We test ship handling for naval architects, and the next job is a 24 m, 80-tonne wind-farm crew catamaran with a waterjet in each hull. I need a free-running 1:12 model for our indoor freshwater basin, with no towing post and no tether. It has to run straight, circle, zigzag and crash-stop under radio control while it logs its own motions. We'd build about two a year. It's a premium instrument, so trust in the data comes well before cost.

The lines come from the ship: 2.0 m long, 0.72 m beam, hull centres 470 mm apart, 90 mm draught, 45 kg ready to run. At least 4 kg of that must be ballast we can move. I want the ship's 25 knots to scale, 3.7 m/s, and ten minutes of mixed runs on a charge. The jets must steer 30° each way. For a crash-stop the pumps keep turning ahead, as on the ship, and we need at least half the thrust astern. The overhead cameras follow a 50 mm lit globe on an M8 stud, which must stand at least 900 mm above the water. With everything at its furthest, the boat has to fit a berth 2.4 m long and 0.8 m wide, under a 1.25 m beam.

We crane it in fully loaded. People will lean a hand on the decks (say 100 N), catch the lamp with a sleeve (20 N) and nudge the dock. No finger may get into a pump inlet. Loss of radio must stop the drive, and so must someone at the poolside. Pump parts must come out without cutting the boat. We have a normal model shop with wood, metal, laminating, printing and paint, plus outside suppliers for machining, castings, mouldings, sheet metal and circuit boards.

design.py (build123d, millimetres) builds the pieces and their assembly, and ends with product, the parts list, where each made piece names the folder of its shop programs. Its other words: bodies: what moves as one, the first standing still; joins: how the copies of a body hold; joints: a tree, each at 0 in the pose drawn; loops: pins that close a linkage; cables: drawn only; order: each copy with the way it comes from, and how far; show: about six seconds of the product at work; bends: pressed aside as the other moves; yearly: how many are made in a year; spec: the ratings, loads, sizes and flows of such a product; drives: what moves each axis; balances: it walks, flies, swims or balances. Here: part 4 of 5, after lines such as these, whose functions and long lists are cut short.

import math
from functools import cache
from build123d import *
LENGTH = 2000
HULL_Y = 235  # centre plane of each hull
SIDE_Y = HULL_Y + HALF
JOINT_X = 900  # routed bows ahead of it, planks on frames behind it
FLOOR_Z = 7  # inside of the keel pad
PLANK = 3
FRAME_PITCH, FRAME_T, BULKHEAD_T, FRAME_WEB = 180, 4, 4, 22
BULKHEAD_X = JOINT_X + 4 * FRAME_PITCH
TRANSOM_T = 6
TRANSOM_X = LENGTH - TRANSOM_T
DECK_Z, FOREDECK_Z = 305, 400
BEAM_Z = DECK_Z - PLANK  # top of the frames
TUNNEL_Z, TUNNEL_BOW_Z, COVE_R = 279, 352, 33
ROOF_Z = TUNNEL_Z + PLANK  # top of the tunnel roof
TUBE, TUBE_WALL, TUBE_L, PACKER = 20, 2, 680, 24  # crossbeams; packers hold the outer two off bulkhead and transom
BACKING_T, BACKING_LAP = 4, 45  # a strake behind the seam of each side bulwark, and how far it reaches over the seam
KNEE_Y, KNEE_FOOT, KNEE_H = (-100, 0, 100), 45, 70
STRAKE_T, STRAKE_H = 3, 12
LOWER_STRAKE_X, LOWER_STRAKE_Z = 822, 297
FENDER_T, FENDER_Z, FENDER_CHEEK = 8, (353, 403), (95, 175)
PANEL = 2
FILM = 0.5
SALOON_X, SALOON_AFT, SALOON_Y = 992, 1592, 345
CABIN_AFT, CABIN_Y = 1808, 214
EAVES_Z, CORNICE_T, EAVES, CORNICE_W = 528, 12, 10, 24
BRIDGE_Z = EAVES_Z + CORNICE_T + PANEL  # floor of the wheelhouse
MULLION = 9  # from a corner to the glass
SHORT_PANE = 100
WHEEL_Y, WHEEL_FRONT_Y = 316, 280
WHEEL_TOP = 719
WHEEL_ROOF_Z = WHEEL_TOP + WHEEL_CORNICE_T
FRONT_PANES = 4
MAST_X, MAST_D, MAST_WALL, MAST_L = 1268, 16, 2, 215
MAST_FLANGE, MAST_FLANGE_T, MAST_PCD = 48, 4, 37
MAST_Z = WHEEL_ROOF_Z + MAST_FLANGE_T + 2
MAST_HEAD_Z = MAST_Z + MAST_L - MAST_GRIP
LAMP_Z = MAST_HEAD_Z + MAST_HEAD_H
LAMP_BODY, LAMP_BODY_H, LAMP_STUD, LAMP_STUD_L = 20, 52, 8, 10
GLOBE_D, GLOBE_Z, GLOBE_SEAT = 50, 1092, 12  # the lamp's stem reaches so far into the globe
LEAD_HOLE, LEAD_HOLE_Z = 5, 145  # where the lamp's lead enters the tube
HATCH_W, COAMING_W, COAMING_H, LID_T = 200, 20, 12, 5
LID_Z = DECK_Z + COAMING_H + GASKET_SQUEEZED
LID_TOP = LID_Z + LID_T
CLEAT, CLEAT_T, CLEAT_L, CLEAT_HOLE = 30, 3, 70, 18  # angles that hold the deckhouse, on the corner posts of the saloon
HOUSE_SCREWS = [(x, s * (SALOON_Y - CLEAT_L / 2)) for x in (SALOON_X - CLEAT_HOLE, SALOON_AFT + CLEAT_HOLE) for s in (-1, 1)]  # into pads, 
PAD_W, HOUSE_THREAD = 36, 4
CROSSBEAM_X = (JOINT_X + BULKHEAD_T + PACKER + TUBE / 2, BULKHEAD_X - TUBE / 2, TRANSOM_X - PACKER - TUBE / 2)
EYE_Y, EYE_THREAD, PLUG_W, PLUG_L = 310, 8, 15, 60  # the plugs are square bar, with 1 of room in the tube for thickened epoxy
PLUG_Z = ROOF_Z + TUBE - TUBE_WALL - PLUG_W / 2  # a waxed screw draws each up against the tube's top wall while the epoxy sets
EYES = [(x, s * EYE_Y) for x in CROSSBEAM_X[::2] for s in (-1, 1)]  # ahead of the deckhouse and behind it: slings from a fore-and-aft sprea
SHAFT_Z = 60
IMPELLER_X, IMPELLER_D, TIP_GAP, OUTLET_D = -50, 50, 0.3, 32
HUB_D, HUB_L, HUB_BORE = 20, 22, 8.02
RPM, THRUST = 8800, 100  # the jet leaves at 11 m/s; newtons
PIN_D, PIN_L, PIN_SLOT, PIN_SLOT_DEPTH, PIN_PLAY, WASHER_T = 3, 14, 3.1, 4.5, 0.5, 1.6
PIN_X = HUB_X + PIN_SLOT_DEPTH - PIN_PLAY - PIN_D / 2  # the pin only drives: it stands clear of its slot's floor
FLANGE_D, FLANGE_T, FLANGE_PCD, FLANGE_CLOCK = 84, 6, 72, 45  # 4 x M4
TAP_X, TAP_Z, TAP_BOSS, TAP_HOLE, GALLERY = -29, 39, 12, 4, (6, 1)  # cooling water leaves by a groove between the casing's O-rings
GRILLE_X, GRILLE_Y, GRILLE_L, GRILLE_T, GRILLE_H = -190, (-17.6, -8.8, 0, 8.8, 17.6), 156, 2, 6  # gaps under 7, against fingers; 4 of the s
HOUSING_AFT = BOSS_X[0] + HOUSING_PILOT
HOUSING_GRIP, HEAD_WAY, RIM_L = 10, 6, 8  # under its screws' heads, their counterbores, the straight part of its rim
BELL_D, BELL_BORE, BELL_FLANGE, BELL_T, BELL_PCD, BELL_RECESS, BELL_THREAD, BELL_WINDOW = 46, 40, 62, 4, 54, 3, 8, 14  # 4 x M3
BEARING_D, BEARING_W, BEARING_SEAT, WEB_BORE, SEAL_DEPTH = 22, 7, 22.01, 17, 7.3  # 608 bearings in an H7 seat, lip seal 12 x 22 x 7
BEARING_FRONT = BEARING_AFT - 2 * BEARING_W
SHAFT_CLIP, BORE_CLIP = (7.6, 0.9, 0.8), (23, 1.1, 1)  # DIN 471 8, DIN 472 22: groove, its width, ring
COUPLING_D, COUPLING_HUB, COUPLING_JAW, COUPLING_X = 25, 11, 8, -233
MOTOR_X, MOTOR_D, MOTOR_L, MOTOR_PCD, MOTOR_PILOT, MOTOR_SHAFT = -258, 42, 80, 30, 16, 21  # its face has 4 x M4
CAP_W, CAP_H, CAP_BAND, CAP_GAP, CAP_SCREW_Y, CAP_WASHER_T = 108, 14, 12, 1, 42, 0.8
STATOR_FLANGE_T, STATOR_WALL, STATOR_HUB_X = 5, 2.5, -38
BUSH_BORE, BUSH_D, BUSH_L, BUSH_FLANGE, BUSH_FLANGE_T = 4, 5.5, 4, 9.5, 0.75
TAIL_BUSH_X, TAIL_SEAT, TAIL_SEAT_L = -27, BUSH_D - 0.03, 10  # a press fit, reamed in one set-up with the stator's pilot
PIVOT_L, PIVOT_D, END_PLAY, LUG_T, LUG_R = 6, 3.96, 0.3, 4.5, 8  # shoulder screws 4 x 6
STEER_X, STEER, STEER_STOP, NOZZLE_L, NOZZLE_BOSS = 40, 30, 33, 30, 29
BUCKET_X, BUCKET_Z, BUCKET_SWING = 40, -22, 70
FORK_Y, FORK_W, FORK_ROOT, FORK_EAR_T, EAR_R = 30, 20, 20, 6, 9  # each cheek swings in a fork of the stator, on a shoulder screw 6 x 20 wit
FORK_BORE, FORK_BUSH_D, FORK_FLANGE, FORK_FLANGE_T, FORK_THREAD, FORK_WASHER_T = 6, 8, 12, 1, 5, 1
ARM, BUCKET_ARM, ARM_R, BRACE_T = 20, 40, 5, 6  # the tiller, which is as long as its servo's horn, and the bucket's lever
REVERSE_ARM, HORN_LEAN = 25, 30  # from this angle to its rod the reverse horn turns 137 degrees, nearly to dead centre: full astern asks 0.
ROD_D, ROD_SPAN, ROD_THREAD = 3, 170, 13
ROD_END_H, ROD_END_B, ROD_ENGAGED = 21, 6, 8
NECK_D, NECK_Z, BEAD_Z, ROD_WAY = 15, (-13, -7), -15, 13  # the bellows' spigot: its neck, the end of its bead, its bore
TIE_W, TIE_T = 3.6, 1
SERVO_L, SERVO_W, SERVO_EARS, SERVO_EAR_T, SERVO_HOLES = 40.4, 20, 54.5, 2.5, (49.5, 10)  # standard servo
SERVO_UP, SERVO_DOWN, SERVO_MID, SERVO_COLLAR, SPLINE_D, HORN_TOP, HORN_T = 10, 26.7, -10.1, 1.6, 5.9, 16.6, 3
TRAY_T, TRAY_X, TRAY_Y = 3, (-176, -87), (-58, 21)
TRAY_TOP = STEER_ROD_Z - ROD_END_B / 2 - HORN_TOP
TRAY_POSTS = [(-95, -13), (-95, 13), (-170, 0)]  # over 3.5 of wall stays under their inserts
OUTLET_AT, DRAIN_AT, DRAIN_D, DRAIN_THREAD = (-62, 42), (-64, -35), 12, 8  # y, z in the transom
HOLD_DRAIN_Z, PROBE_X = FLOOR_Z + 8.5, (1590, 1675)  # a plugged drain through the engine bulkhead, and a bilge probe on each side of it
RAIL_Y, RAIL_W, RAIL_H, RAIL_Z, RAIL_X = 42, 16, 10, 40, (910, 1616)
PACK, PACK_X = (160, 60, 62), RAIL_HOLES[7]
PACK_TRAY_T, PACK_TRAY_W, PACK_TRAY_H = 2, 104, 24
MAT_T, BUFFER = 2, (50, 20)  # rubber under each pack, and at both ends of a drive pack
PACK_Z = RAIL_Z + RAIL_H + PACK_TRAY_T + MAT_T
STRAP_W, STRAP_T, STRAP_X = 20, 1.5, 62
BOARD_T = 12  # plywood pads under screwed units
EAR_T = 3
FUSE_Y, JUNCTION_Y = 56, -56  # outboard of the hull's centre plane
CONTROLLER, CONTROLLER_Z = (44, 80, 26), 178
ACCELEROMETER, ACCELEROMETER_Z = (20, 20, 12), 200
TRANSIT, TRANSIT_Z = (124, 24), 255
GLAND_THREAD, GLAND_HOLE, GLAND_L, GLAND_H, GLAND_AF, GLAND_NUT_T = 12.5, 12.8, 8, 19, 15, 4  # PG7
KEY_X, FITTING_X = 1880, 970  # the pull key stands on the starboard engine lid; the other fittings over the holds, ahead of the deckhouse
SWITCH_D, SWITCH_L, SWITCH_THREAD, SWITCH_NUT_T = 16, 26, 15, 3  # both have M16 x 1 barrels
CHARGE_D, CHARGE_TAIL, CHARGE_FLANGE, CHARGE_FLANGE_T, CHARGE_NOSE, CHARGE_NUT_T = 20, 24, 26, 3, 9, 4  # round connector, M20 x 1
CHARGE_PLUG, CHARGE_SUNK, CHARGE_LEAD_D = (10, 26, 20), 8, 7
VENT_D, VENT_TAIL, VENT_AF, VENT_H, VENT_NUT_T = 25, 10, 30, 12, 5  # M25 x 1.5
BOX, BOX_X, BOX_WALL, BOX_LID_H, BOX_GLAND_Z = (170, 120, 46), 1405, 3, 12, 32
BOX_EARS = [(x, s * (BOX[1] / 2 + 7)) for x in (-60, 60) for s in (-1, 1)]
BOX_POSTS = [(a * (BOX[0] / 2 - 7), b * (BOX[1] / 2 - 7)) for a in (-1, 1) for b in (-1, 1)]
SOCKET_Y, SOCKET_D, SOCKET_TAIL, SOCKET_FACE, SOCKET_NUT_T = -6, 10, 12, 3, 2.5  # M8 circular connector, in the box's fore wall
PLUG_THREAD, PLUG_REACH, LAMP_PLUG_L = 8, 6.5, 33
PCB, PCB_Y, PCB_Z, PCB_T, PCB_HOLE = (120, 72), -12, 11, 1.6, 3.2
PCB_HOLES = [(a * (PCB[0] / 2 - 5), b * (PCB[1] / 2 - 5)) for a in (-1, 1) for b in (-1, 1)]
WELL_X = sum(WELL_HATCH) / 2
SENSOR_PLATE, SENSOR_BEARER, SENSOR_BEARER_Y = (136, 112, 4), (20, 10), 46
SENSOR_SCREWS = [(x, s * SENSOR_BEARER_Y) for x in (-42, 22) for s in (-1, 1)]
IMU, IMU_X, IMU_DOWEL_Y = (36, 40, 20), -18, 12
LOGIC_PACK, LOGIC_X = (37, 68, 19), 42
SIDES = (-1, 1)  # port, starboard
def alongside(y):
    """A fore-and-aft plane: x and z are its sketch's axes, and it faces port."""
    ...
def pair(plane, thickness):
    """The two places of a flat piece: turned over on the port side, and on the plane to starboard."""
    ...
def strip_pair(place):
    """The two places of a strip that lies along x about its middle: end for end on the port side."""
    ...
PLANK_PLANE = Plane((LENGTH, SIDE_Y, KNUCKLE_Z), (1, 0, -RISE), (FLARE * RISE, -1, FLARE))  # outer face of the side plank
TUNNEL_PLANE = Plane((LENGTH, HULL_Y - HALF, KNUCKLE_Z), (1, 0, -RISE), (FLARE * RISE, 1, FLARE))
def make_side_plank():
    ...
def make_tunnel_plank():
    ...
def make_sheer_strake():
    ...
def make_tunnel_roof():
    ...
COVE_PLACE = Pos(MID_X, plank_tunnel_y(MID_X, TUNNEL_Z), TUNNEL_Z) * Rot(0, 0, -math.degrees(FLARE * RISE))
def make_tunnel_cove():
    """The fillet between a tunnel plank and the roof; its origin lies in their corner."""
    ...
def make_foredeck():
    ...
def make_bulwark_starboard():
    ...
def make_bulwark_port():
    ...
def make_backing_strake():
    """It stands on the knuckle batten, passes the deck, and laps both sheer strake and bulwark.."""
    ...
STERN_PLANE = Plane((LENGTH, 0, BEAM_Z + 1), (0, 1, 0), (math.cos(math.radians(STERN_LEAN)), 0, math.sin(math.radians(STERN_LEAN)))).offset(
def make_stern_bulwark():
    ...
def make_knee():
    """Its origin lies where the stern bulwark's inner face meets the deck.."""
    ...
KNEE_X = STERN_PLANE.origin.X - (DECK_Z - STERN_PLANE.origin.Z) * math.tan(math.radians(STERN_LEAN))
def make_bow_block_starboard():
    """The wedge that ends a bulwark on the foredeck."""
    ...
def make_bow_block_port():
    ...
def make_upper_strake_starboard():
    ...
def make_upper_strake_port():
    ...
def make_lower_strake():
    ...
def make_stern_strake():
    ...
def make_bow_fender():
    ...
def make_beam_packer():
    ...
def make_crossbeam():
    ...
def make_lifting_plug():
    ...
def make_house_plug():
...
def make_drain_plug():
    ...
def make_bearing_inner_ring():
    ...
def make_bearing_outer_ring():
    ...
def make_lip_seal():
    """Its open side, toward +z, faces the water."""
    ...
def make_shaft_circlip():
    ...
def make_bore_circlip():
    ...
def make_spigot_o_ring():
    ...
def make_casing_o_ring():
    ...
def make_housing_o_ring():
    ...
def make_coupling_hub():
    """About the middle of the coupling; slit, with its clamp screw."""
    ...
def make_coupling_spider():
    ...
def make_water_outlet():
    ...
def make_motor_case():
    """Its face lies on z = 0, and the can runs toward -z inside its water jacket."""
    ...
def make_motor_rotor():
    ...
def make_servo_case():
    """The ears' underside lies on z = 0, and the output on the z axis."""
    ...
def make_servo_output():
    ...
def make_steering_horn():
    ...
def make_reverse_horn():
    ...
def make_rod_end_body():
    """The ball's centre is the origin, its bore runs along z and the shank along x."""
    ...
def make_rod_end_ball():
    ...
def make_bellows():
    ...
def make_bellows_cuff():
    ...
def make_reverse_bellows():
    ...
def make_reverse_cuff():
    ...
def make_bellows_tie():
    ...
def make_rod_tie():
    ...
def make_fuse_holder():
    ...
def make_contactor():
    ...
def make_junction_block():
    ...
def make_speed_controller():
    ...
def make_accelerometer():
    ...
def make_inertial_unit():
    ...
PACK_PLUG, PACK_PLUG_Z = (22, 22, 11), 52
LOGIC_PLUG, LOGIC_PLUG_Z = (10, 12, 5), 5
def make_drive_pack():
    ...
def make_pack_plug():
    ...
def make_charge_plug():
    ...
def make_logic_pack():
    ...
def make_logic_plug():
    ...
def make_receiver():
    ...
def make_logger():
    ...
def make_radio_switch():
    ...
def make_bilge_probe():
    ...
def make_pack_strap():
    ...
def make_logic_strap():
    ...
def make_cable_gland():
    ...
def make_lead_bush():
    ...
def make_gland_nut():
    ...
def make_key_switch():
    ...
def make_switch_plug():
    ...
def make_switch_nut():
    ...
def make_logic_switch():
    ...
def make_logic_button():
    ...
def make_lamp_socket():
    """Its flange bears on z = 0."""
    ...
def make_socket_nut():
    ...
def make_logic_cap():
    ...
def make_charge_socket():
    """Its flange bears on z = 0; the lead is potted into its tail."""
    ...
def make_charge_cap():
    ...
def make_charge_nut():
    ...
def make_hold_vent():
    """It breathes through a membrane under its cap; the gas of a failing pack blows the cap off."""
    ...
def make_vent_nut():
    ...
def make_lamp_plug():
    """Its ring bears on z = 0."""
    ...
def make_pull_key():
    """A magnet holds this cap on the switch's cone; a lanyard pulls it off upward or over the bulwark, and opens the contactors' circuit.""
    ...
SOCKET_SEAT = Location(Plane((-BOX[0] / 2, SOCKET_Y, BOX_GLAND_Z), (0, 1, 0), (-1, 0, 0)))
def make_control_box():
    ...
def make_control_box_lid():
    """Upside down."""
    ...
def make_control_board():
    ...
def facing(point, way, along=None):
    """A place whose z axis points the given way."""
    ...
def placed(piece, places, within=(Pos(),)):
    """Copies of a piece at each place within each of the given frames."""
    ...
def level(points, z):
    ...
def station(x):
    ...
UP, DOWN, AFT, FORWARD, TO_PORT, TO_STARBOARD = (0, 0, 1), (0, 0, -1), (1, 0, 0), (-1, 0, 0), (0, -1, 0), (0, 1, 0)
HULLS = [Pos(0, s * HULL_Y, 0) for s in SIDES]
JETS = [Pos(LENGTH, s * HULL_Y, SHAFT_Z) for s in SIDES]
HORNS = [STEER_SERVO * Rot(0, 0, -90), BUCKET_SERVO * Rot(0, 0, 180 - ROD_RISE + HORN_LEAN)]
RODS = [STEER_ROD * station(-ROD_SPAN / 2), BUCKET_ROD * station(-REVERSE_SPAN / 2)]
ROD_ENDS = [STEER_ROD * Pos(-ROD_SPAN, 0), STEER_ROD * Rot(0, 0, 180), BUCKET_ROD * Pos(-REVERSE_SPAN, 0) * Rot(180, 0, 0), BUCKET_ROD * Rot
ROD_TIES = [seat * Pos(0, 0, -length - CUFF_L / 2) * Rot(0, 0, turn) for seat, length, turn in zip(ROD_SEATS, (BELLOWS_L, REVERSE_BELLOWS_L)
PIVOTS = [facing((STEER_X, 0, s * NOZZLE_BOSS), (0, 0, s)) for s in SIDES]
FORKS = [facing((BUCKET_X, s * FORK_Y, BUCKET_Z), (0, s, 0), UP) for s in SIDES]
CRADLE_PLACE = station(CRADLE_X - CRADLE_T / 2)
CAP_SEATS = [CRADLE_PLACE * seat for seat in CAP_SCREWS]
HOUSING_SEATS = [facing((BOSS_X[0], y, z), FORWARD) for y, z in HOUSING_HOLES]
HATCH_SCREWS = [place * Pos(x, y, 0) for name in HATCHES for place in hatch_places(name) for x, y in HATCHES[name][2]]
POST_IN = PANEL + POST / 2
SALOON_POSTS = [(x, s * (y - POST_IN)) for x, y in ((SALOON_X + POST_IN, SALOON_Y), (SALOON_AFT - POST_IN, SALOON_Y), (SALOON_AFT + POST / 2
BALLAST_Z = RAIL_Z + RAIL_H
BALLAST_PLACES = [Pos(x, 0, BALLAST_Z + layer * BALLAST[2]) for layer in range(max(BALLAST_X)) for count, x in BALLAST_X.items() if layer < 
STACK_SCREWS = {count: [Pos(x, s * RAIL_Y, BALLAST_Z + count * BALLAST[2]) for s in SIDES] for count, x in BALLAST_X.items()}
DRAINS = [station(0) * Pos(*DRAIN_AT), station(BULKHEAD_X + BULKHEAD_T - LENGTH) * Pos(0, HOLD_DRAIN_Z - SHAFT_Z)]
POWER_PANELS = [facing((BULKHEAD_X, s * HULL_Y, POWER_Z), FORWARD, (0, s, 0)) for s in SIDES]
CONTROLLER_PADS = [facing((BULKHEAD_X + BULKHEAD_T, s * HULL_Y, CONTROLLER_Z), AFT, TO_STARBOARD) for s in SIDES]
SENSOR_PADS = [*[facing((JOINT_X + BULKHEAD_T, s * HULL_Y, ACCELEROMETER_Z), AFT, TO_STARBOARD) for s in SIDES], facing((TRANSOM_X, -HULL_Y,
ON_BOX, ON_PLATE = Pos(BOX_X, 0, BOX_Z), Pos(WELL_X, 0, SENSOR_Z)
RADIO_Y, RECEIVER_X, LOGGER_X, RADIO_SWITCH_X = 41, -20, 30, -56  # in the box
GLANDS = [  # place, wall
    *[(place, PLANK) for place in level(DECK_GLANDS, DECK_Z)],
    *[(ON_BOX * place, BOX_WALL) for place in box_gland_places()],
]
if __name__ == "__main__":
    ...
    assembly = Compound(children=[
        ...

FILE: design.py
        *placed(make_backing_strake(), pair(alongside(SIDE_Y - PLANK), BACKING_T)),  # Backing strake
        *placed(make_side_plank(), pair(PLANK_PLANE, PLANK)),  # Side plank
        *placed(make_tunnel_plank(), pair(TUNNEL_PLANE, PLANK)),  # Tunnel plank
        *placed(make_sheer_strake(), pair(alongside(SIDE_Y), PLANK)),  # Sheer strake
        Pos(0, 0, TUNNEL_Z) * make_tunnel_roof(),  # Tunnel roof-1
        *placed(make_tunnel_cove(), strip_pair(COVE_PLACE)),  # Tunnel cove
        *placed(make_crossbeam(), [Pos(x, 0, ROOF_Z + TUBE / 2) for x in CROSSBEAM_X]),  # Crossbeam
        *placed(make_beam_packer(), level([(JOINT_X + BULKHEAD_T + PACKER / 2, 0), (TRANSOM_X - PACKER / 2, 0)], ROOF_Z)),  # Beam packer
        *placed(make_lifting_plug(), level(EYES, PLUG_Z)),  # Lifting plug
        *placed(make_lifting_eye(), level(EYES, DECK_Z)),  # Lifting eye
        *placed(make_insert_pad(), level(HOUSE_SCREWS[:2], ROOF_Z)),  # Insert pad
        *placed(make_house_plug(), level(HOUSE_SCREWS[2:], PLUG_Z)),  # House plug
        Pos(0, 0, BEAM_Z) * make_main_deck(),  # Main deck-1
        Pos(0, 0, FOREDECK_Z - PLANK) * make_foredeck(),  # Foredeck-1
        Pos() * make_bulwark_port(),  # Bulwark port-1
        Pos() * make_bulwark_starboard(),  # Bulwark starboard-1
        Location(STERN_PLANE) * make_stern_bulwark(),  # Stern bulwark-1
        *placed(make_knee(), [Pos(KNEE_X, y, DECK_Z) * Location(alongside(FRAME_T / 2)) for y in KNEE_Y]),  # Knee
        Pos() * make_bow_block_port(),  # Bow block port-1
        Pos() * make_bow_block_starboard(),  # Bow block starboard-1
        Pos() * make_upper_strake_port(),  # Upper strake port-1
        Pos() * make_upper_strake_starboard(),  # Upper strake starboard-1
        *placed(make_lower_strake(), [Pos(LOWER_STRAKE_X, LOWER_STRAKE_Z)], pair(alongside(SIDE_Y + STRAKE_T), STRAKE_T)),  # Lower strake
        station(LENGTH) * Pos(0, LOWER_STRAKE_Z) * make_stern_strake(),  # Stern strake-1
        station(-FENDER_T) * Pos(0, sum(FENDER_Z) / 2) * make_bow_fender(),  # Bow fender-1
        *placed(make_hold_coaming(), [Pos(0, 0, DECK_Z)], hatch_places("hold")),  # Hold coaming
        *placed(make_engine_coaming(), [Pos(0, 0, DECK_Z)], hatch_places("engine")),  # Engine coaming
        *placed(make_well_coaming(), [Pos(0, 0, DECK_Z)], hatch_places("well")),  # Well coaming
        *placed(make_hold_gasket(), [Pos(0, 0, DECK_Z + COAMING_H)], hatch_places("hold")),  # Hold gasket
        *placed(make_engine_gasket(), [Pos(0, 0, DECK_Z + COAMING_H)], hatch_places("engine")),  # Engine gasket
        *placed(make_well_gasket(), [Pos(0, 0, DECK_Z + COAMING_H)], hatch_places("well")),  # Well gasket
        *placed(make_hold_lid(), [Pos(0, 0, LID_Z)], hatch_places("hold")),  # Hold lid
        hatch_places("engine")[0] * Pos(0, 0, LID_Z) * make_engine_lid(),  # Engine lid-1
        hatch_places("engine")[1] * Pos(0, 0, LID_Z) * make_key_lid(),  # Key lid-1
        *placed(make_well_lid(), [Pos(0, 0, LID_Z)], hatch_places("well")),  # Well lid
        *placed(make_wood_insert(), [Pos(0, 0, DECK_Z + COAMING_H)], HATCH_SCREWS),  # Hatch insert
        *placed(make_hatch_spacer(), [Pos(0, 0, DECK_Z + COAMING_H)], HATCH_SCREWS),  # Hatch spacer
        *placed(make_hatch_screw(), [Pos(0, 0, LID_TOP)], HATCH_SCREWS),  # Hatch screw
        *placed(make_saloon_side(), pair(alongside(SALOON_Y), PANEL)),  # Saloon side
        station(SALOON_X) * make_saloon_front(),  # Saloon front-1
        station(SALOON_AFT - PANEL) * make_saloon_back(),  # Saloon back-1
        *placed(make_cabin_side(), pair(alongside(CABIN_Y), PANEL)),  # Cabin side
        station(CABIN_AFT - PANEL) * make_cabin_back(),  # Cabin back-1
        *placed(make_saloon_post(), level(SALOON_POSTS, DECK_Z)),  # Saloon post
        *placed(make_cabin_post(), [Pos(CABIN_AFT - POST_IN, s * (CABIN_Y - POST_IN), POST_Z) for s in SIDES]),  # Cabin post
        Pos(0, 0, EAVES_Z) * make_lower_cornice(),  # Lower cornice-1
        Pos(0, 0, EAVES_Z + CORNICE_T) * make_lower_roof(),  # Lower roof-1
        *placed(make_saloon_brow(), pair(alongside(SALOON_Y + EAVES + PANEL), PANEL)),  # Saloon brow
        *placed(make_wheelhouse_side(), pair(alongside(WHEEL_Y), PANEL)),  # Wheelhouse side
        *placed(make_wheelhouse_corner(), pair(CORNER_PLANE, PANEL)),  # Wheelhouse corner
        Location(FRONT_PLANE) * make_wheelhouse_front(),  # Wheelhouse front-1
        station(SALOON_AFT - PANEL) * make_wheelhouse_back(),  # Wheelhouse back-1
        *placed(make_wheelhouse_post(), [Pos(SALOON_AFT - POST_IN, s * (WHEEL_Y - POST_IN), BRIDGE_Z) for s in SIDES]),  # Wheelhouse post
        *placed(make_front_post(), strip_pair(RAKED_PLACE)),  # Front post
        *placed(make_side_post(), strip_pair(RAKED_PLACE * Pos(CORNER_WAY.X * RAKE_WAY.X, 0, 0))),  # Side post
        Pos(0, 0, WHEEL_TOP) * make_upper_cornice(),  # Upper cornice-1
        Pos(0, 0, WHEEL_ROOF_Z - PANEL) * make_upper_roof(),  # Upper roof-1
        *placed(make_saloon_window(), pair(alongside(SALOON_Y + FILM), FILM)),  # Saloon window
        *placed(make_saloon_front_window(), GridLocations(SALOON_PANE_PITCH, 0, FRONT_PANES, 1).locations, [station(SALOON_X - FILM)]),  # Saloon front window
        *placed(make_shoulder_window(), [Pos(s * (SALOON_Y + CABIN_Y) / 2, 0) for s in SIDES], [station(SALOON_AFT)]),  # Shoulder window
        *placed(make_cabin_window(), [Pos((SALOON_AFT + CABIN_AFT) / 2, 0)], pair(alongside(CABIN_Y + FILM), FILM)),  # Cabin window
        *placed(make_cabin_back_window(), [Pos(s * (CABIN_Y - MULLION - SHORT_PANE / 2), 0) for s in SIDES], [station(CABIN_AFT)]),  # Cabin back window
        *placed(make_wheelhouse_window(), pair(alongside(WHEEL_Y + FILM), FILM)),  # Wheelhouse window
        *placed(make_corner_window(), pair(CORNER_PLANE.offset(-FILM), FILM)),  # Corner window
        *placed(make_wheelhouse_front_window(), GridLocations(WHEEL_PANE_PITCH, 0, FRONT_PANES, 1).locations, [Location(FRONT_PLANE.offset(-FILM))]),  # Wheelhouse front window
        *placed(make_wheelhouse_back_window(), [Pos(s * (WHEEL_Y - MULLION - SHORT_PANE / 2), 0) for s in SIDES], [station(SALOON_AFT)]),  # Wheelhouse back window
        *placed(make_house_cleat(), [Pos(x, y, DECK_Z) * Rot(0, 0, 180 * (x < SALOON_X)) * Pos(-CLEAT_HOLE, 0) for x, y in HOUSE_SCREWS]),  # House cleat
        *placed(make_wood_insert(), level(HOUSE_SCREWS[:2], DECK_Z)),  # House insert
        *placed(make_house_screw(), level(HOUSE_SCREWS, DECK_Z + CLEAT_T)),  # House screw
        Pos(MAST_X, 0, WHEEL_ROOF_Z) * make_mast_foot(),  # Mast foot-1
        *placed(make_mast_screw(), PolarLocations(MAST_PCD / 2, 3, start_angle=60).locations, [Pos(MAST_X, 0, WHEEL_ROOF_Z + MAST_FLANGE_T)]),  # Mast screw
        Pos(MAST_X, 0, MAST_Z) * make_mast_tube(),  # Mast tube-1
        station(MAST_X + MAST_D / 2) * Pos(0, MAST_Z + LEAD_HOLE_Z) * make_lead_bush(),  # Lead bush-1
        Pos(MAST_X, 0, MAST_HEAD_Z) * make_mast_head(),  # Mast head-1
        *placed(make_set_screw(), [Pos(0, WHEEL_ROOF_Z + FOOT_SCREW_Z), Pos(0, MAST_HEAD_Z + HEAD_SCREW_Z)], [station(MAST_X + MAST_D / 2 + 5)]),  # Mast set screw
        Pos(MAST_X, 0, LAMP_Z) * make_lamp_holder(),  # Lamp holder-1
        Pos(MAST_X, 0, GLOBE_Z) * make_lamp_globe(),  # Lamp globe-1
        *placed(make_intake_duct(), JETS),  # Intake duct
        *placed(make_guard_bar(), [Pos(GRILLE_X, y, -SHAFT_Z) for y in GRILLE_Y], JETS),  # Guard bar
        *placed(make_heat_set_insert(), HOUSING_SEATS, JETS),  # Housing insert
        *placed(make_bearing_housing(), [station(0)], JETS),  # Bearing housing
        *placed(make_housing_o_ring(), [station(HOUSING_RING_X)], JETS),  # Housing O-ring
        *placed(make_screw_m3x16(), [seat * Pos(0, 0, HOUSING_GRIP) for seat in HOUSING_SEATS], JETS),  # Housing screw
        *placed(make_lip_seal(), [station(HOUSING_AFT - SEAL_DEPTH)], JETS),  # Lip seal
        *placed(make_bearing_inner_ring(), [station(BEARING_FRONT), station(BEARING_FRONT + BEARING_W)], JETS),  # Bearing inner ring
        *placed(make_bearing_outer_ring(), [station(BEARING_FRONT), station(BEARING_FRONT + BEARING_W)], JETS),  # Bearing outer ring
        *placed(make_bore_circlip(), [station(BEARING_FRONT - BORE_CLIP[2])], JETS),  # Bore circlip
        *placed(make_shaft_circlip(), [station(BEARING_FRONT - SHAFT_CLIP[2])], JETS),  # Shaft circlip
        *placed(make_pump_shaft(), [station(0)], JETS),  # Pump shaft
        *placed(make_drive_pin(), [facing((PIN_X, -PIN_L / 2, 0), TO_STARBOARD)], JETS),  # Drive pin
        *placed(make_impeller(), [station(IMPELLER_X)], JETS),  # Impeller
        *placed(make_impeller_washer(), [station(IMPELLER_X + HUB_L / 2)], JETS),  # Impeller washer
        *placed(make_impeller_nut(), [station(IMPELLER_X + HUB_L / 2 + WASHER_T)], JETS),  # Impeller nut
        *placed(make_flange_insert(), [station(0) * Pos(y, z) for y, z in FLANGE_HOLES], JETS),  # Flange insert
        *placed(make_impeller_casing(), [station(0)], JETS),  # Impeller casing
        *placed(make_spigot_o_ring(), [station(SPIGOT_RING_X)], JETS),  # Spigot O-ring
        *placed(make_casing_o_ring(), [station(CASING_RING_X)], JETS),  # Casing O-ring
        *placed(make_stator(), JETS),  # Stator
        *placed(make_plain_bush(), [facing((TAIL_BUSH_X, 0, 0), FORWARD)], JETS),  # Tail bush
        *placed(make_screw_m4x20(), [station(FLANGE_T + STATOR_FLANGE_T) * Pos(y, z) for y, z in FLANGE_HOLES], JETS),  # Flange screw
        *placed(make_steering_nozzle(), [Pos(STEER_X, 0, 0)], JETS),  # Steering nozzle
        *placed(make_reverse_bucket(), [RAISED_BUCKET], JETS),  # Reverse bucket
        *placed(make_heat_set_insert(), PIVOTS, JETS),  # Pivot insert
        *placed(make_plain_bush(), [pivot * Pos(0, 0, END_PLAY + BUSH_FLANGE_T) * Rot(180, 0, 0) for pivot in PIVOTS], JETS),  # Pivot bush
        *placed(make_shoulder_screw(), PIVOTS, JETS),  # Pivot screw
        *placed(make_bucket_bush(), [fork * Pos(0, 0, CHEEK_Y - FORK_Y) * Rot(180, 0, 0) for fork in FORKS], JETS),  # Bucket bush
        *placed(make_bucket_screw(), FORKS, JETS),  # Bucket screw
        *placed(make_bucket_washer(), [fork * Rot(180, 0, 0) for fork in FORKS], JETS),  # Bucket washer
        *placed(make_bucket_nut(), [fork * Rot(180, 0, 0) * Pos(0, 0, FORK_WASHER_T) for fork in FORKS], JETS),  # Bucket nut
        *placed(make_coupling_hub(), [station(COUPLING_X), station(COUPLING_X) * Rot(180, 0, 90)], JETS),  # Coupling hub
        *placed(make_coupling_spider(), [station(COUPLING_X)], JETS),  # Coupling spider
        *placed(make_motor_case(), [station(MOTOR_X)], JETS),  # Motor case
        *placed(make_motor_rotor(), [station(MOTOR_X)], JETS),  # Motor rotor
        *placed(make_motor_bell(), [station(0)], JETS),  # Motor bell
        *placed(make_screw_m3x10(), [facing((BELL_X - BELL_T, y, z), FORWARD) for y, z in BELL_HOLES], JETS),  # Bell screw
        *placed(make_screw_m4x10(), [station(MOTOR_X + BELL_T) * Pos(y, z) for y, z in MOTOR_HOLES], JETS),  # Motor screw
        *placed(make_motor_cradle(), [CRADLE_PLACE], JETS),  # Motor cradle
        *placed(make_wood_insert(), CAP_SEATS, JETS),  # Cradle insert
        *placed(make_cradle_cap(), [CRADLE_PLACE], JETS),  # Cradle cap
        *placed(make_cap_washer(), [seat * Pos(0, 0, CAP_GAP + CAP_H) for seat in CAP_SEATS], JETS),  # Cap washer
        *placed(make_screw_m4x25(), [seat * Pos(0, 0, CAP_GAP + CAP_H + CAP_WASHER_T) for seat in CAP_SEATS], JETS),  # Cap screw
        *placed(make_servo_tray(), [TRAY_PLACE], JETS),  # Servo tray
        *placed(make_heat_set_insert(), level(TRAY_POSTS, TRAY_TOP - TRAY_T), JETS),  # Tray insert
        *placed(make_screw_m3x8(), level(TRAY_POSTS, TRAY_TOP), JETS),  # Tray screw
        *placed(make_servo_bearer(), [BEARER_PLACE], JETS),  # Servo bearer
        *placed(make_wood_insert(), [BEARER_PLACE * seat for seat in level(BEARER_SCREWS, BOARD_T)], JETS),  # Bearer insert
        *placed(make_servo_plate(), [BEARER_PLACE * Pos(0, 0, BOARD_T)], JETS),  # Servo plate
        *placed(make_screw_m4x12(), [BEARER_PLACE * seat for seat in level(BEARER_SCREWS, BOARD_T + TRAY_T)], JETS),  # Bearer screw
        *placed(make_servo_case(), [STEER_SERVO], JETS),  # Servo case
        *placed(make_servo_case(), [BUCKET_SERVO], JETS),  # Reverse servo case
        *placed(make_servo_output(), HORNS[:1], JETS),  # Servo output
        *placed(make_servo_output(), HORNS[1:], JETS),  # Reverse servo output
        *placed(make_steering_horn(), HORNS[:1], JETS),  # Steering horn
        *placed(make_reverse_horn(), HORNS[1:], JETS),  # Reverse horn
        *placed(make_screw_m3x6(), [servo * seat for servo in (STEER_SERVO, BUCKET_SERVO) for seat in level(SERVO_SCREWS, SERVO_EAR_T)], JETS),  # Servo screw
        *placed(make_pushrod(), RODS[:1], JETS),  # Pushrod
        *placed(make_reverse_rod(), RODS[1:], JETS),  # Reverse rod
        *placed(make_bellows_spigot(), ROD_SEATS[:1], JETS),  # Bellows spigot
        *placed(make_reverse_spigot(), [SLANT_PLACE], JETS),  # Reverse spigot
        *placed(make_bellows(), ROD_SEATS[:1], JETS),  # Bellows
        *placed(make_bellows_cuff(), ROD_SEATS[:1], JETS),  # Bellows cuff
        *placed(make_reverse_bellows(), ROD_SEATS[1:], JETS),  # Reverse bellows
        *placed(make_reverse_cuff(), ROD_SEATS[1:], JETS),  # Reverse cuff
        *placed(make_bellows_tie(), [seat * Pos(0, 0, NECK_Z[1] - TIE_W / 2 - 1) for seat in ROD_SEATS], JETS),  # Bellows tie
        *placed(make_rod_tie(), ROD_TIES, JETS),  # Rod tie
        *placed(make_rod_end_body(), ROD_ENDS, JETS),  # Rod end
        *placed(make_rod_end_ball(), ROD_ENDS, JETS),  # Rod end ball
        *placed(make_jam_nut(), [end * station(ROD_END_H) for end in ROD_ENDS], JETS),  # Jam nut
        *placed(make_screw_m3x10(), [end * Pos(0, 0, ROD_END_B / 2) for end in ROD_ENDS], JETS),  # Link screw
        *placed(make_heat_set_insert(), [end * Pos(0, 0, -ROD_END_B / 2) for end in ROD_ENDS[1::2]], JETS),  # Link insert
        *placed(make_water_outlet(), [Pos(TAP_X, 0, TAP_Z)], JETS),  # Hose barb
        *placed(make_water_outlet(), [facing((-TRANSOM_T, *OUTLET_AT), FORWARD)], JETS),  # Water outlet
        *placed(make_drain_bush(), DRAINS, JETS),  # Drain bush
        *placed(make_drain_plug(), [place * Pos(0, 0, DRAIN_OUTSIDE[-1][1]) for place in DRAINS], JETS),  # Drain plug
        *placed(make_ballast_rail(), [Pos(sum(RAIL_X) / 2, s * RAIL_Y, RAIL_Z) for s in SIDES], HULLS),  # Ballast rail
        *placed(make_ballast_block(), BALLAST_PLACES, HULLS),  # Ballast block
        *placed(make_screw_m6x40(), STACK_SCREWS[2], HULLS),  # Medium ballast screw
        *placed(make_screw_m6x55(), STACK_SCREWS[3], HULLS),  # Ballast screw
        *placed(make_battery_tray(), [Pos(PACK_X, 0, BALLAST_Z)], HULLS),  # Battery tray
        *placed(make_screw_m6x12(), level([(PACK_X + x, y) for x, y in PACK_SCREWS], PACK_Z - MAT_T), HULLS),  # Battery tray screw
        *placed(make_pack_mat(), [Pos(PACK_X, 0, PACK_Z - MAT_T)], HULLS),  # Pack mat
        *placed(make_pack_buffer(), [facing((PACK_X + s * PACK[0] / 2, 0, BALLAST_Z + PACK_TRAY_H - BUFFER[1] / 2), (s, 0, 0), TO_STARBOARD) for s in SIDES], HULLS),  # Pack buffer
        *placed(make_drive_pack(), [Pos(PACK_X, 0, PACK_Z)], HULLS),  # Drive pack
        *placed(make_pack_plug(), [Pos(PACK_X + PACK[0] / 2, 0, PACK_Z + PACK_PLUG_Z)], HULLS),  # Pack plug
        *placed(make_charge_plug(), [Pos(PACK_X, 0, PACK_Z + PACK[2] - CHARGE_SUNK)], HULLS),  # Charge plug
        *placed(make_pack_strap(), [Pos(PACK_X + s * STRAP_X, 0, PACK_Z) for s in SIDES], HULLS),  # Pack strap
        *placed(make_power_panel(), POWER_PANELS),  # Power panel
        *placed(make_fuse_holder(), [Pos(FUSE_Y, 0, BOARD_T)], POWER_PANELS),  # Fuse holder
        *placed(make_contactor(), [Pos(0, 0, BOARD_T)], POWER_PANELS),  # Contactor
        *placed(make_junction_block(), [Pos(JUNCTION_Y, 0, BOARD_T)], POWER_PANELS),  # Junction block
        *placed(make_wood_screw(), level(POWER_HOLES, BOARD_T + EAR_T), POWER_PANELS),  # Panel screw
        *placed(make_controller_pad(), CONTROLLER_PADS),  # Controller pad
        *placed(make_speed_controller(), [Pos(0, 0, BOARD_T)], CONTROLLER_PADS),  # Speed controller
        *placed(make_wood_screw(), level(ear_holes(CONTROLLER), BOARD_T + EAR_T), CONTROLLER_PADS),  # Controller screw
        *placed(make_cable_transit(), pair(Plane((BULKHEAD_X, HULL_Y, TRANSIT_Z), TO_STARBOARD, AFT), BULKHEAD_T)),  # Cable transit
        *placed(make_sensor_pad(), SENSOR_PADS),  # Sensor pad
        *placed(make_accelerometer(), [Pos(0, 0, BOARD_T)], SENSOR_PADS),  # Accelerometer
        *placed(make_wood_screw(), level(ear_holes(ACCELEROMETER), BOARD_T + EAR_T), SENSOR_PADS),  # Accelerometer screw
        *placed(make_bilge_probe(), [Pos(x, 0, FLOOR_Z) * Rot(0, 0, 90) for x in PROBE_X], HULLS),  # Bilge probe
        *placed(make_sensor_bearer(), [Pos(WELL_X, s * SENSOR_BEARER_Y, ROOF_Z) for s in SIDES]),  # Sensor bearer
        ON_PLATE * Pos(0, 0, -SENSOR_PLATE[2]) * make_sensor_plate(),  # Sensor plate-1
        *placed(make_wood_screw(), level(SENSOR_SCREWS, 0), [ON_PLATE]),  # Plate screw
        ON_PLATE * Pos(*IMU_DOWELS[0], -SENSOR_PLATE[2]) * make_sensor_dowel(),  # Sensor dowel-1
        ON_PLATE * Pos(*IMU_DOWELS[1]) * make_diamond_pin(),  # Diamond pin-1
        ON_PLATE * Pos(IMU_X, 0) * make_inertial_unit(),  # Inertial unit-1
        *placed(make_screw_m3x8(), level(IMU_SCREWS, EAR_T), [ON_PLATE]),  # Inertial unit screw
        ON_PLATE * Pos(LOGIC_X, 0) * make_logic_mat(),  # Logic mat-1
        ON_PLATE * Pos(LOGIC_X, 0, MAT_T) * make_logic_pack(),  # Logic pack-1
        *placed(make_logic_plug(), [Pos(LOGIC_X, s * LOGIC_PACK[1] / 2, MAT_T + LOGIC_PLUG_Z) for s in SIDES], [ON_PLATE]),  # Logic plug

        ON_PLATE * Pos(LOGIC_X, 0, MAT_T) * Rot(0, 0, 90) * make_logic_strap(),  # Logic strap-1
        Pos(BOX_X, 0, DECK_Z) * make_box_pad(),  # Box pad-1
        ON_BOX * make_control_box(),  # Control box-1
        *placed(make_wood_screw(), level(BOX_EARS, EAR_T), [ON_BOX]),  # Box screw
        ON_BOX * Pos(0, PCB_Y, PCB_Z) * make_control_board(),  # Control board-1
        *placed(make_board_screw(), level(PCB_HOLES, PCB_T), [ON_BOX * Pos(0, PCB_Y, PCB_Z)]),  # Board screw
        ON_BOX * Pos(RECEIVER_X, RADIO_Y, BOX_WALL) * make_receiver(),  # Receiver-1
        ON_BOX * Pos(LOGGER_X, RADIO_Y, BOX_WALL) * make_logger(),  # Logger-1
        ON_BOX * Pos(RADIO_SWITCH_X, RADIO_Y, BOX_WALL) * make_radio_switch(),  # Radio switch-1
        ON_BOX * Pos(0, 0, BOX[2] + BOX_LID_H) * Rot(180, 0, 0) * make_control_box_lid(),  # Control box lid-1
        *placed(make_screw_m4x25(), level(BOX_POSTS, BOX[2] + BOX_LID_H), [ON_BOX]),  # Lid screw
        *placed(make_cable_gland(), [place for place, _ in GLANDS]),  # Cable gland
        *placed(make_gland_nut(), [place * Pos(0, 0, -wall - GLAND_NUT_T) for place, wall in GLANDS]),  # Gland nut
        Pos(KEY_X, HULL_Y, LID_TOP) * make_key_switch(),  # Key switch-1
        Pos(KEY_X, HULL_Y, LID_TOP - SWITCH_L) * make_switch_plug(),  # Key plug-1
        Pos(KEY_X, HULL_Y, LID_TOP + 5) * make_pull_key(),  # Pull key-1
        Pos(*SWITCH_AT, DECK_Z) * make_logic_switch(),  # Logic switch-1
        Pos(*SWITCH_AT, DECK_Z) * make_logic_button(),  # Logic button-1
        Pos(*SWITCH_AT, DECK_Z - SWITCH_L) * make_switch_plug(),  # Switch plug-1
        *placed(make_switch_nut(), [Pos(KEY_X, HULL_Y, LID_Z - SWITCH_NUT_T), Pos(*SWITCH_AT, BEAM_Z - SWITCH_NUT_T)]),  # Switch nut
        *placed(make_charge_socket(), level(CHARGE_SOCKETS, DECK_Z)),  # Charge socket
        *placed(make_charge_cap(), level(CHARGE_SOCKETS, DECK_Z + CHARGE_FLANGE_T)),  # Charge cap
        *placed(make_charge_nut(), level(CHARGE_SOCKETS, BEAM_Z - CHARGE_NUT_T)),  # Charge nut
        *placed(make_hold_vent(), level(VENTS, DECK_Z)),  # Hold vent
        *placed(make_vent_nut(), level(VENTS, BEAM_Z - VENT_NUT_T)),  # Vent nut
        Pos(*LOGIC_SOCKET_AT, DECK_Z) * make_lamp_socket(),  # Logic socket-1
        Pos(*LOGIC_SOCKET_AT, DECK_Z + SOCKET_FACE) * make_logic_cap(),  # Logic cap-1
        ON_BOX * SOCKET_SEAT * make_lamp_socket(),  # Lamp socket-1
        *placed(make_socket_nut(), [ON_BOX * SOCKET_SEAT * Pos(0, 0, -BOX_WALL - SOCKET_NUT_T), Pos(*LOGIC_SOCKET_AT, BEAM_Z - SOCKET_NUT_T)]),  # Socket nut
        ON_BOX * SOCKET_SEAT * Pos(0, 0, SOCKET_FACE) * make_lamp_plug(),  # Lamp plug-1
    ])

# ================================================================ product
def each(name, count=2):
    return [f"{name}-{n + 1}" for n in range(count)]


def ones(*names):
    return [name + "-1" for name in names]


def share(name, hull, count=1):
    """The copies that belong to the port (0) or starboard (1) hull, which has count of them."""
    return each(name, 2 * count)[hull * count :][:count]


def made(material, finish, *names, **more):
    return {name: {"folder": name.lower().replace(" ", "_"), "material": material, "finish": finish, **more} for name in names}


def standard(what, *names, finish="stainless steel"):
    return {name: {"bought": what, "finish": finish} for name in names}


def unit(what, material, finish, grams, *threads, **more):
    return {"bought": what, "material": material, "finish": finish, "grams": grams, **({"threads": list(threads)} if threads else {}), **more}


def thread(male, d, pitch, z0, z1, at=(0, 0)):
    return {"male": male, "d": d, "pitch": pitch, "from": [*at, z0], "to": [*at, z1]}


HULL_PAINT, BULWARK_PAINT, HOUSE_PAINT = "#a09880 paint", "#8f866f paint", "#f4efe0 paint"
BOW_BEAMS = ["Bow plate", "Bow beam first", "Bow beam second", "Bow beam third", "Bow beam fourth"]
BOW_RIBS = ["Bow rib fore", "Bow rib middle", "Bow rib aft", "Bow former"]
HOLD_FRAMES = ["Hold frame fore", "Hold frame middle", "Hold frame aft"]
FRAMES = ["Fore bulkhead", *HOLD_FRAMES, "Engine bulkhead", "Engine frame"]
WINDOWS = {  # the wall that each is stuck to, and how many there are of both
    "Saloon window": ("Saloon side", 2, 2), "Saloon front window": ("Saloon front", FRONT_PANES, 1), "Shoulder window": ("Saloon back", 2, 1),
    "Cabin window": ("Cabin side", 2, 2), "Cabin back window": ("Cabin back", 2, 1), "Wheelhouse window": ("Wheelhouse side", 2, 2),
    "Corner window": ("Wheelhouse corner", 2, 2), "Wheelhouse front window": ("Wheelhouse front", FRONT_PANES, 1), "Wheelhouse back window": ("Wheelhouse back", 2, 1),
}
MOTOR = "water-cooled brushless inrunner motor 42 x 80, 22.2 V 1 kW, 450 rpm/V, Hall sensors"
SERVO = "waterproof hobby servo, standard size, metal gears 250:1, 7.4 V, 2 N m, with angle output and aluminium arm"
REVERSE_SERVO = "waterproof brushless hobby servo, standard size, steel gears 350:1, 7.4 V, 4.5 N m, 180 degrees, with angle output and aluminium arm"
ROD_END = "stainless rod end M3, female, bore 3"
BELLOWS = "pushrod bellows 16 x 79 for a 3 mm rod, 50 stroke"
REVERSE_BELLOWS = "pushrod bellows 16 x 110 for a 4 mm rod, 70 stroke"
COUPLING = "jaw coupling 25 x 30, clamp hubs, bores 8, 5 N m"
MAST_LAMP = "LED tracking lamp 5 V 0.5 W, opal globe 50 with socket 12 deep, aluminium body and 6 mm stem, stud M8"
PULL_KEY = "emergency stop switch with magnetic pull-off cap and keyed plug, 24 V 5 A, IP67"
CONTROL_BOX = "sealed enclosure 170 x 120 x 58 with ears, IP67"
GLAND = "nylon cable gland PG7, IP68"
DRIVE_PACK = "lithium-polymer battery 6S 22.2 V 10 Ah with protection, thermistor, XT90 plug and a charge and balance plug with 15 A fuse"
LOGIC_BATTERY = "lithium-ion battery 2S 7.4 V 2 Ah, two 18650 cells, with protection, thermistor, 2 A fuse, XT30 plug and balance plug"
LOGIC_SWITCH = "latching push switch 16 mm with keyed plug, 24 V 10 A, IP67"
PIECES = {
    **made("cedar", HULL_PAINT, "Bow shell left", "Bow shell right", "Bottom shell", "Tunnel cove"),
    **made("cedar", BULWARK_PAINT, "Bow block port", "Bow block starboard"),
    **made("plywood", HULL_PAINT, "Tunnel arch", "Side plank", "Tunnel plank", "Sheer strake", "Tunnel roof", "Transom", BOW_BEAMS[0]),
    **made("plywood", BULWARK_PAINT, "Bulwark port", "Bulwark starboard", "Stern bulwark", "Backing strake"),
    **made("plywood", HOUSE_PAINT, FRAMES[0], "Main deck", "Foredeck", "Knee", "Hold coaming", "Engine coaming", "Well coaming"),
    **made("plywood", HOUSE_PAINT, "Saloon side", "Saloon front", "Saloon back", "Cabin side", "Cabin back", "Lower cornice", "Lower roof", "Saloon brow"),
    **made("plywood", HOUSE_PAINT, "Wheelhouse side", "Wheelhouse corner", "Wheelhouse front", "Wheelhouse back", "Upper cornice", "Upper roof"),
    **made("plywood", "plywood", *BOW_RIBS, *BOW_BEAMS[1:], *FRAMES[1:], "Power panel", "Controller pad", "Sensor pad", "Box pad", "Servo bearer", "Motor cradle", "Cradle cap"),
    **made("pine", "pine", "Chine batten", "Knuckle batten", "Tunnel stringer", "Deck clamp", "Beam packer", "Insert pad", "Sensor bearer", "Saloon post", "Cabin post", "Wheelhouse post", "Front post", "Side post"),
    **made("rubber EPDM", "black rubber", "Upper strake port", "Upper strake starboard", "Lower strake", "Stern strake", "Bow fender", "Cable transit", "Pack mat", "Pack buffer", "Logic mat"),
    **made("foam", "dark grey plastic", "Hold gasket", "Engine gasket", "Well gasket"),
    **made("foam", "#9cc4e4 plastic", "Buoyancy block"),
    **made("acrylic", "clear", "Hold lid", "Engine lid", "Key lid", "Well lid"),
    **made("PET", "black plastic", *WINDOWS),
    **made("aluminium 6063-T6", "aluminium", "Crossbeam", "Ballast rail", "House cleat"),
    **made("aluminium 6063-T6", "black anodised aluminium", "Mast tube"),
    **made("aluminium 6061-T6", "black anodised aluminium", "Mast foot", "Mast head"),
    **made("aluminium 6061-T6", "aluminium", "Lifting plug", "House plug", "Impeller", "Impeller casing", "Bearing housing", "Motor bell", "Sensor plate"),
    **made("aluminium 5052-H32", "aluminium", "Servo tray", "Servo plate", "Battery tray"),
    **made("PA12", "dark grey plastic", "Intake duct", "Stator", "Steering nozzle", "Reverse bucket", "Reverse spigot"),
    **made("stainless steel 316", "stainless steel", "Pump shaft", "Pushrod", "Reverse rod", "Guard bar"),
    **made("brass C360", "brass", "Drain bush", "Bellows spigot"),
    **made("mild steel S235", "zinc steel", "Ballast block"),
    **made("FR4", "green plastic", "Control board"),
    # Every machine screw of the jets, motors and linkages is set in medium thread-locker.
    **standard("ISO4762 M3x6", "Servo screw"),
    **standard("ISO4762 M3x8", "Tray screw", "Inertial unit screw"),
    **standard("ISO4762 M3x10", "Bell screw", "Link screw"),
    **standard("ISO4762 M3x16", "Housing screw"),
    **standard("ISO4762 M4x10", "Motor screw"),
    **standard("ISO4762 M4x12", "Bearer screw"),
    **standard("ISO4762 M4x20", "Flange screw"),
    **standard("ISO4762 M4x25", "Lid screw", "Cap screw"),
    **standard("ISO4762 M6x40", "Medium ballast screw"),
    **standard("ISO4762 M6x55", "Ballast screw"),
    **standard("ISO7380 M6x12", "Battery tray screw"),
    **standard("TAPPING 3.5x13", "Panel screw", "Controller screw", "Accelerometer screw", "Plate screw", "Box screw"),
    **standard("TAPPING 3.5x25", "Mast screw", finish="blackened steel"),
    **standard("TAPPING 2.9x9.5", "Board screw"),
    **standard("ISO4026 M4x5", "Mast set screw", finish="blackened steel"),
    **standard("ISO4032 M3", "Jam nut"),
    **standard("ISO7040 M5", "Bucket nut"),
    **standard("ISO7040 M6", "Impeller nut"),
    **standard("ISO7089 M4", "Cap washer"),
    **standard("ISO7089 M5", "Bucket washer"),
    **standard("ISO7089 M6", "Impeller washer"),
    **standard("ISO2338 3x14", "Drive pin"),
    **standard("ISO2338 3x8", "Sensor dowel"),
    **standard("INSERT M3x6", "Housing insert", "Pivot insert", "Tray insert", "Link insert", finish="brass"),
    **standard("INSERT M4x8", "Flange insert", finish="brass"),
    **standard("BEARING 608", "Bearing inner ring", "Bearing outer ring"),
    **standard("ORING 54x1.5", "Spigot O-ring", finish="black rubber"),
    **standard("ORING 58x1.5", "Casing O-ring", finish="black rubber"),
    **standard("ORING 26x1.5", "Housing O-ring", finish="black rubber"),
    **dict.fromkeys(("Hatch insert", "House insert", "Cradle insert", "Bearer insert"), unit("self-tapping insert for wood M4, 8 x 10, brass", "brass", "brass", 2, thread(False, 4, 0.7, -10, -3), thread(True, 8, -2.5, 0, -10))),
    "House screw": unit("knurled thumb screw M4 x 16, low, head 16 x 3.5", "stainless steel 303", "stainless steel", 6.7, thread(True, HOUSE_THREAD, 0.7, 0, -16)),
    "Hatch screw": unit("knurled thumb screw M4 x 20, low, head 16 x 3.5", "stainless steel 303", "stainless steel", 7, thread(True, 4, 0.7, 0, -20)),
    "Hatch spacer": unit("plain spacer 4.3 x 8 x 4, aluminium", "aluminium", "aluminium", 0.4),
    **dict.fromkeys(("Tail bush", "Pivot bush"), unit("flanged plain bush 4 x 5.5 x 4, flange 9.5, plastic", "filled pa6 with solid lubricant", "dark grey plastic", 0.12)),
    "Pivot screw": unit("shoulder screw 4 x 6, M3", "stainless steel 303", "stainless steel", 1.7, thread(True, 3, 0.5, -1.5, -7)),
    "Bucket bush": unit("flanged plain bush 6 x 8 x 7, flange 12, plastic", "filled pa6 with solid lubricant", "dark grey plastic", 0.3),
    "Bucket screw": unit("shoulder screw 6 x 20, M5", "stainless steel 303", "stainless steel", 8.2, thread(True, FORK_THREAD, 0.8, -2.5, -9.5)),
    "Diamond pin": unit("diamond locating pin, head 3 x 4.5, shank 2 x 4, to press in", "stainless steel 303", "stainless steel", 0.25),
    "Lifting eye": unit("stainless eye bolt M8, 140 kg", "stainless steel 304", "stainless steel", 47, thread(True, EYE_THREAD, 1.25, 0, -13)),
    "Drain plug": unit("drain plug M8, hexagon head 10, with sealing ring", "brass", "brass", 7, thread(True, DRAIN_THREAD, 1.25, 0, -8)),
    **dict.fromkeys(("Hose barb", "Water outlet"), unit("brass water outlet 5 mm, to glue in, with tail for 4 mm hose", "brass", "brass", 4)),
    "Lip seal": unit("rotary shaft seal 12 x 22 x 7, type A, fkm", "rubber FKM", "black rubber", 4.1),
    "Shaft circlip": unit("shaft circlip DIN 471 8 x 0.8, groove 7.6 x 0.9", "stainless spring steel 301", "stainless steel", 0.24, flexible=True),
    "Bore circlip": unit("bore circlip DIN 472 22 x 1, groove 23 x 1.1", "stainless spring steel 301", "stainless steel", 1, flexible=True),
    "Coupling hub": unit(COUPLING, "aluminium", "aluminium", 17),
    "Coupling spider": unit(COUPLING, "polyurethane", "red plastic", 3),
    "Motor case": unit(MOTOR, "aluminium", "#2a4a8a paint", 370, *[thread(False, 4, 0.7, 0, -8, at) for at in MOTOR_HOLES]),
    "Motor rotor": unit(MOTOR, "steel", "steel", 150),
    "Servo case": unit(SERVO, "pa6, glass-filled", "black plastic", 58.8),
    "Servo output": unit(SERVO, "brass", "brass", 1.2),
    "Reverse servo case": unit(REVERSE_SERVO, "aluminium", "black anodised aluminium", 76),
    "Reverse servo output": unit(REVERSE_SERVO, "steel", "steel", 1.2),
    **{name: unit(servo, "aluminium", "red paint", arm / 10, thread(False, 3, 0.5, HORN_TOP, HORN_TOP - HORN_T, (arm, 0))) for name, servo, arm in (("Steering horn", SERVO, ARM), ("Reverse horn", REVERSE_SERVO, REVERSE_ARM))},
    "Rod end": unit(ROD_END, "stainless steel 303", "stainless steel", 4.5, {"male": False, "d": ROD_D, "pitch": 0.5, "from": [ROD_END_H, 0, 0], "to": [ROD_END_H - 10, 0, 0]}),
    "Rod end ball": unit(ROD_END, "stainless steel 420", "chrome", 1.5),
    "Bellows": unit(BELLOWS, "rubber EPDM", "black rubber", 2.8),
    "Bellows cuff": unit(BELLOWS, "rubber EPDM", "black rubber", 0.2),
    "Reverse bellows": unit(REVERSE_BELLOWS, "rubber EPDM", "black rubber", 3.8),
    "Reverse cuff": unit(REVERSE_BELLOWS, "rubber EPDM", "black rubber", 0.2),
    "Bellows tie": unit("cable tie 3.6 x 100", "pa6", "black plastic", 0.3),
    "Rod tie": unit("cable tie 2.5 x 100", "pa6", "black plastic", 0.3),
    "Bow dowel": unit("beech dowel 8 x 30", "beech", "beech", 1),
    "Drive pack": unit(DRIVE_PACK, "lithium-polymer cells", "#1d3f8f plastic", 1350),
    "Pack plug": unit(DRIVE_PACK, "pa6", "yellow plastic", 10),
    "Charge plug": unit(DRIVE_PACK, "pa6", "white plastic", 5),
    "Logic pack": unit(LOGIC_BATTERY, "lithium-ion cells", "#1d3f8f plastic", 100),
    "Logic plug": unit(LOGIC_BATTERY, "pa6", "yellow plastic", 1),
    "Pack strap": unit("hook-and-loop strap 20 x 300", "fabric", "black plastic", 6),
    "Logic strap": unit("hook-and-loop strap 20 x 150", "fabric", "black plastic", 3),
    "Fuse holder": unit("bolt-down fuse 80 A 32 V in covered holder", "pa6", "black plastic", 55),
    "Contactor": unit("sealed contactor 100 A 48 V, coil 6 V 1.2 W", "pa6", "dark grey plastic", 140),
    "Junction block": unit("sealed junction block, 8 keyed plugs and one of 18 poles, 24 V 8 A", "pa6", "grey plastic", 55),
    "Speed controller": unit("water-cooled brushless speed controller 6S 80 A, sensored, with 7.4 V 8 A servo supply and outputs for speed, volts and amps", "aluminium", "#2a4a8a paint", 160),
    "Accelerometer": unit("two-axis accelerometer 5 V, 5 g, IP67", "aluminium", "aluminium", 15),
    "Inertial unit": unit("inertial measurement unit with compass, 5 V 0.5 W, IP67", "aluminium", "orange paint", 55),
    "Bilge probe": unit("bilge water sensor 5 V, potted", "abs", "white plastic", 5),
    "Receiver": unit("radio receiver 2.4 GHz, 8 channels, 5 V, with failsafe", "abs", "black plastic", 14),
    "Logger": unit("serial card logger 5 V", "abs", "red plastic", 6),
    "Radio switch": unit("radio-control relay module 5 V, contact 30 V 2 A, opens without pulses", "abs", "black plastic", 8),
    "Control box": unit(CONTROL_BOX, "abs", "light grey plastic", 170, *[thread(False, 4, 0.7, BOX[2], BOX[2] - 15, at) for at in BOX_POSTS]),
    "Control box lid": unit(CONTROL_BOX, "abs", "light grey plastic", 80),
    "Cable gland": unit(GLAND, "pa6", "light grey plastic", 4.2, thread(True, GLAND_THREAD, 1.27, 0, -GLAND_L)),
    "Lead bush": unit("rubber cable bush for a 5 mm hole, bore 3", "rubber EPDM", "black rubber", 0.1),
    "Gland nut": unit("locknut PG7, nylon", "pa6", "light grey plastic", 0.9, thread(False, GLAND_THREAD, 1.27, 0, GLAND_NUT_T)),
    "Key switch": unit(PULL_KEY, "pa6", "black plastic", 18, thread(True, SWITCH_D, 1, 0, -SWITCH_THREAD)),
    "Key plug": unit(PULL_KEY, "pa6", "blue plastic", 2),
    "Pull key": unit(PULL_KEY, "pa6", "dark grey plastic", 3),
    "Logic switch": unit(LOGIC_SWITCH, "stainless steel 303", "stainless steel", 18, thread(True, SWITCH_D, 1, 0, -SWITCH_THREAD)),
    "Switch plug": unit(LOGIC_SWITCH, "pa6", "blue plastic", 2),
    "Logic button": unit(LOGIC_SWITCH, "stainless steel 303", "stainless steel", 2),
    "Switch nut": unit("panel nut M16 x 1", "brass", "chrome", 2.8, thread(False, SWITCH_D, 1, 0, SWITCH_NUT_T)),
    "Charge socket": unit("round panel socket, 12 poles, keyed, barrel M20 x 1, 60 V 5 A a pole, IP68", "pa6", "black plastic", 14, thread(True, CHARGE_D, 1, 0, -CHARGE_TAIL / 2), thread(True, CHARGE_D, 1, CHARGE_FLANGE_T, CHARGE_FLANGE_T + CHARGE_NOSE)),
    "Charge cap": unit("sealing cap M20 x 1, IP68", "pa6", "black plastic", 4, thread(False, CHARGE_D, 1, 1, CHARGE_NOSE)),
    "Charge nut": unit("panel nut M20 x 1, nylon", "pa6", "black plastic", 0.9, thread(False, CHARGE_D, 1, 0, CHARGE_NUT_T)),
    "Hold vent": unit("membrane vent with burst cap M25 x 1.5, opens at 0.05 bar, IP67", "pa6", "light grey plastic", 8, thread(True, VENT_D, 1.5, 0, -VENT_TAIL)),
    "Vent nut": unit("locknut M25 x 1.5, nylon", "pa6", "light grey plastic", 1.8, thread(False, VENT_D, 1.5, 0, VENT_NUT_T)),
    **dict.fromkeys(("Lamp socket", "Logic socket"), unit("sealed M8 panel socket, 3 poles, barrel M10 x 0.75, 60 V 3 A", "brass", "chrome", 6, thread(True, SOCKET_D, 0.75, 0, -SOCKET_TAIL), thread(False, PLUG_THREAD, 1, SOCKET_FACE, SOCKET_FACE - 7))),
    "Logic cap": unit("sealing cap M8 x 1, IP67", "pa6", "black plastic", 1, thread(True, PLUG_THREAD, 1, 0, -PLUG_REACH)),
    "Socket nut": unit("panel nut M10 x 0.75", "brass", "chrome", 1, thread(False, SOCKET_D, 0.75, 0, SOCKET_NUT_T)),
    "Lamp plug": unit("moulded cable plug M8 A, 3 pins, straight, 60 V, 3 A", "pa6", "black plastic", 5, thread(True, PLUG_THREAD, 1, 0, -PLUG_REACH)),
    "Lamp holder": unit(MAST_LAMP, "aluminium 6061-T6", "black anodised aluminium", 40, thread(True, LAMP_STUD, 1.25, 0, -LAMP_STUD_L)),
    "Lamp globe": unit(MAST_LAMP, "polycarbonate", "white plastic", 9),
}


# ---------------------------------------------------------------- what moves
HULL_NAMES = ("port", "starboard")
SERVOS = [("Servo case", "Servo output", "Steering horn"), ("Reverse servo case", "Reverse servo output", "Reverse horn")]
LINKS = [("Pushrod", "Bellows", "Bellows cuff"), ("Reverse rod", "Reverse bellows", "Reverse cuff")]
ROD_COPIES, BOOTS, CUFFS = ([copy for hull in (0, 1) for name in names for copy in share(name, hull)] for names in zip(*LINKS))


def jet_point(hull, x, y, z):
    return list((JETS[hull] * Pos(x, y, z)).position)


def moving_bodies(hull):
    own = lambda name, count=1: share(name, hull, count)
    bodies = {
        "shaft": [*own("Pump shaft"), *own("Impeller"), *own("Drive pin"), *own("Impeller washer"), *own("Impeller nut"), *own("Bearing inner ring", 2), *own("Shaft circlip"), *own("Coupling hub", 2), *own("Coupling spider"), *own("Motor rotor")],
        "nozzle": [*own("Steering nozzle"), *own("Pivot insert", 2), *own("Pivot screw", 2)],
        "bucket": [*own("Reverse bucket"), *own("Bucket bush", 2)],
    }
    for k, (link, (_, output, horn)) in enumerate(zip(("nozzle", "bucket"), SERVOS)):
        balls, screws, ends, nuts = (own(name, 4)[2 * k :][:2] for name in ("Rod end ball", "Link screw", "Rod end", "Jam nut"))
        bodies[link] += [own("Link insert", 2)[k], balls[1], screws[1]]
        bodies[link + " horn"] = [*own(output), *own(horn), balls[0], screws[0]]
        bodies[link + " rod"] = [*own(LINKS[k][0]), *ends, *nuts, *own(LINKS[k][2]), own("Rod tie", 2)[k]]
    return {f"{HULL_NAMES[hull]} {name}": copies for name, copies in bodies.items()}


def hinge(hull, name, on, moves, at, axis, **more):
    side = HULL_NAMES[hull] + " "
    return {"name": side + name, "type": "hinge", "on": on if on == "hull" else side + on, "moves": side + moves, "at": jet_point(hull, *at), "axis": list(axis), **more}


def jet_joints(hull):
    return [
        hinge(hull, "impeller", "hull", "shaft", (IMPELLER_X, 0, 0), AFT),
        hinge(hull, "steering", "hull", "nozzle", (STEER_X, 0, 0), UP, range=[-STEER, STEER]),
        hinge(hull, "reverse", "hull", "bucket", (BUCKET_X, 0, BUCKET_Z), TO_STARBOARD, range=[0, BUCKET_SWING]),
        hinge(hull, "steering servo", "hull", "nozzle horn", STEER_SERVO.position, UP),
        hinge(hull, "reverse servo", "hull", "bucket horn", BUCKET_SERVO.position, TO_STARBOARD),
        hinge(hull, "tiller pin", "nozzle", "nozzle rod", ROD_ENDS[1].position, UP),
        hinge(hull, "lever pin", "bucket", "bucket rod", ROD_ENDS[3].position, TO_STARBOARD),
    ]


def jet_loops(hull):
    side = HULL_NAMES[hull]
    return [{"between": [f"{side} {link} rod", f"{side} {link} horn"], "at": jet_point(hull, *end.position), "axis": list(axis)} for link, end, axis in (("nozzle", ROD_ENDS[0], UP), ("bucket", ROD_ENDS[2], TO_STARBOARD))]


def jet_drives(hull):
    side, servos = HULL_NAMES[hull], [share(case, hull) + share(output, hull) for case, output, _ in SERVOS]
    return [
        {"joint": side + " impeller", "by": [*share("Motor case", hull), *share("Motor rotor", hull)], "rated": 1, "peak": 1.6, "speed": RPM * 6, "brake": False},  # at 50 and 80 A
        {"joint": side + " steering", "by": servos[0], "rated": 1.5, "peak": 2, "speed": 35, "brake": False},
        {"joint": side + " reverse", "by": servos[1], "rated": 1.8, "peak": 7.2, "speed": BUCKET_SWING, "brake": False},  # a quarter of stall, and stall, by the linkage's least ratio of 1.6
    ]
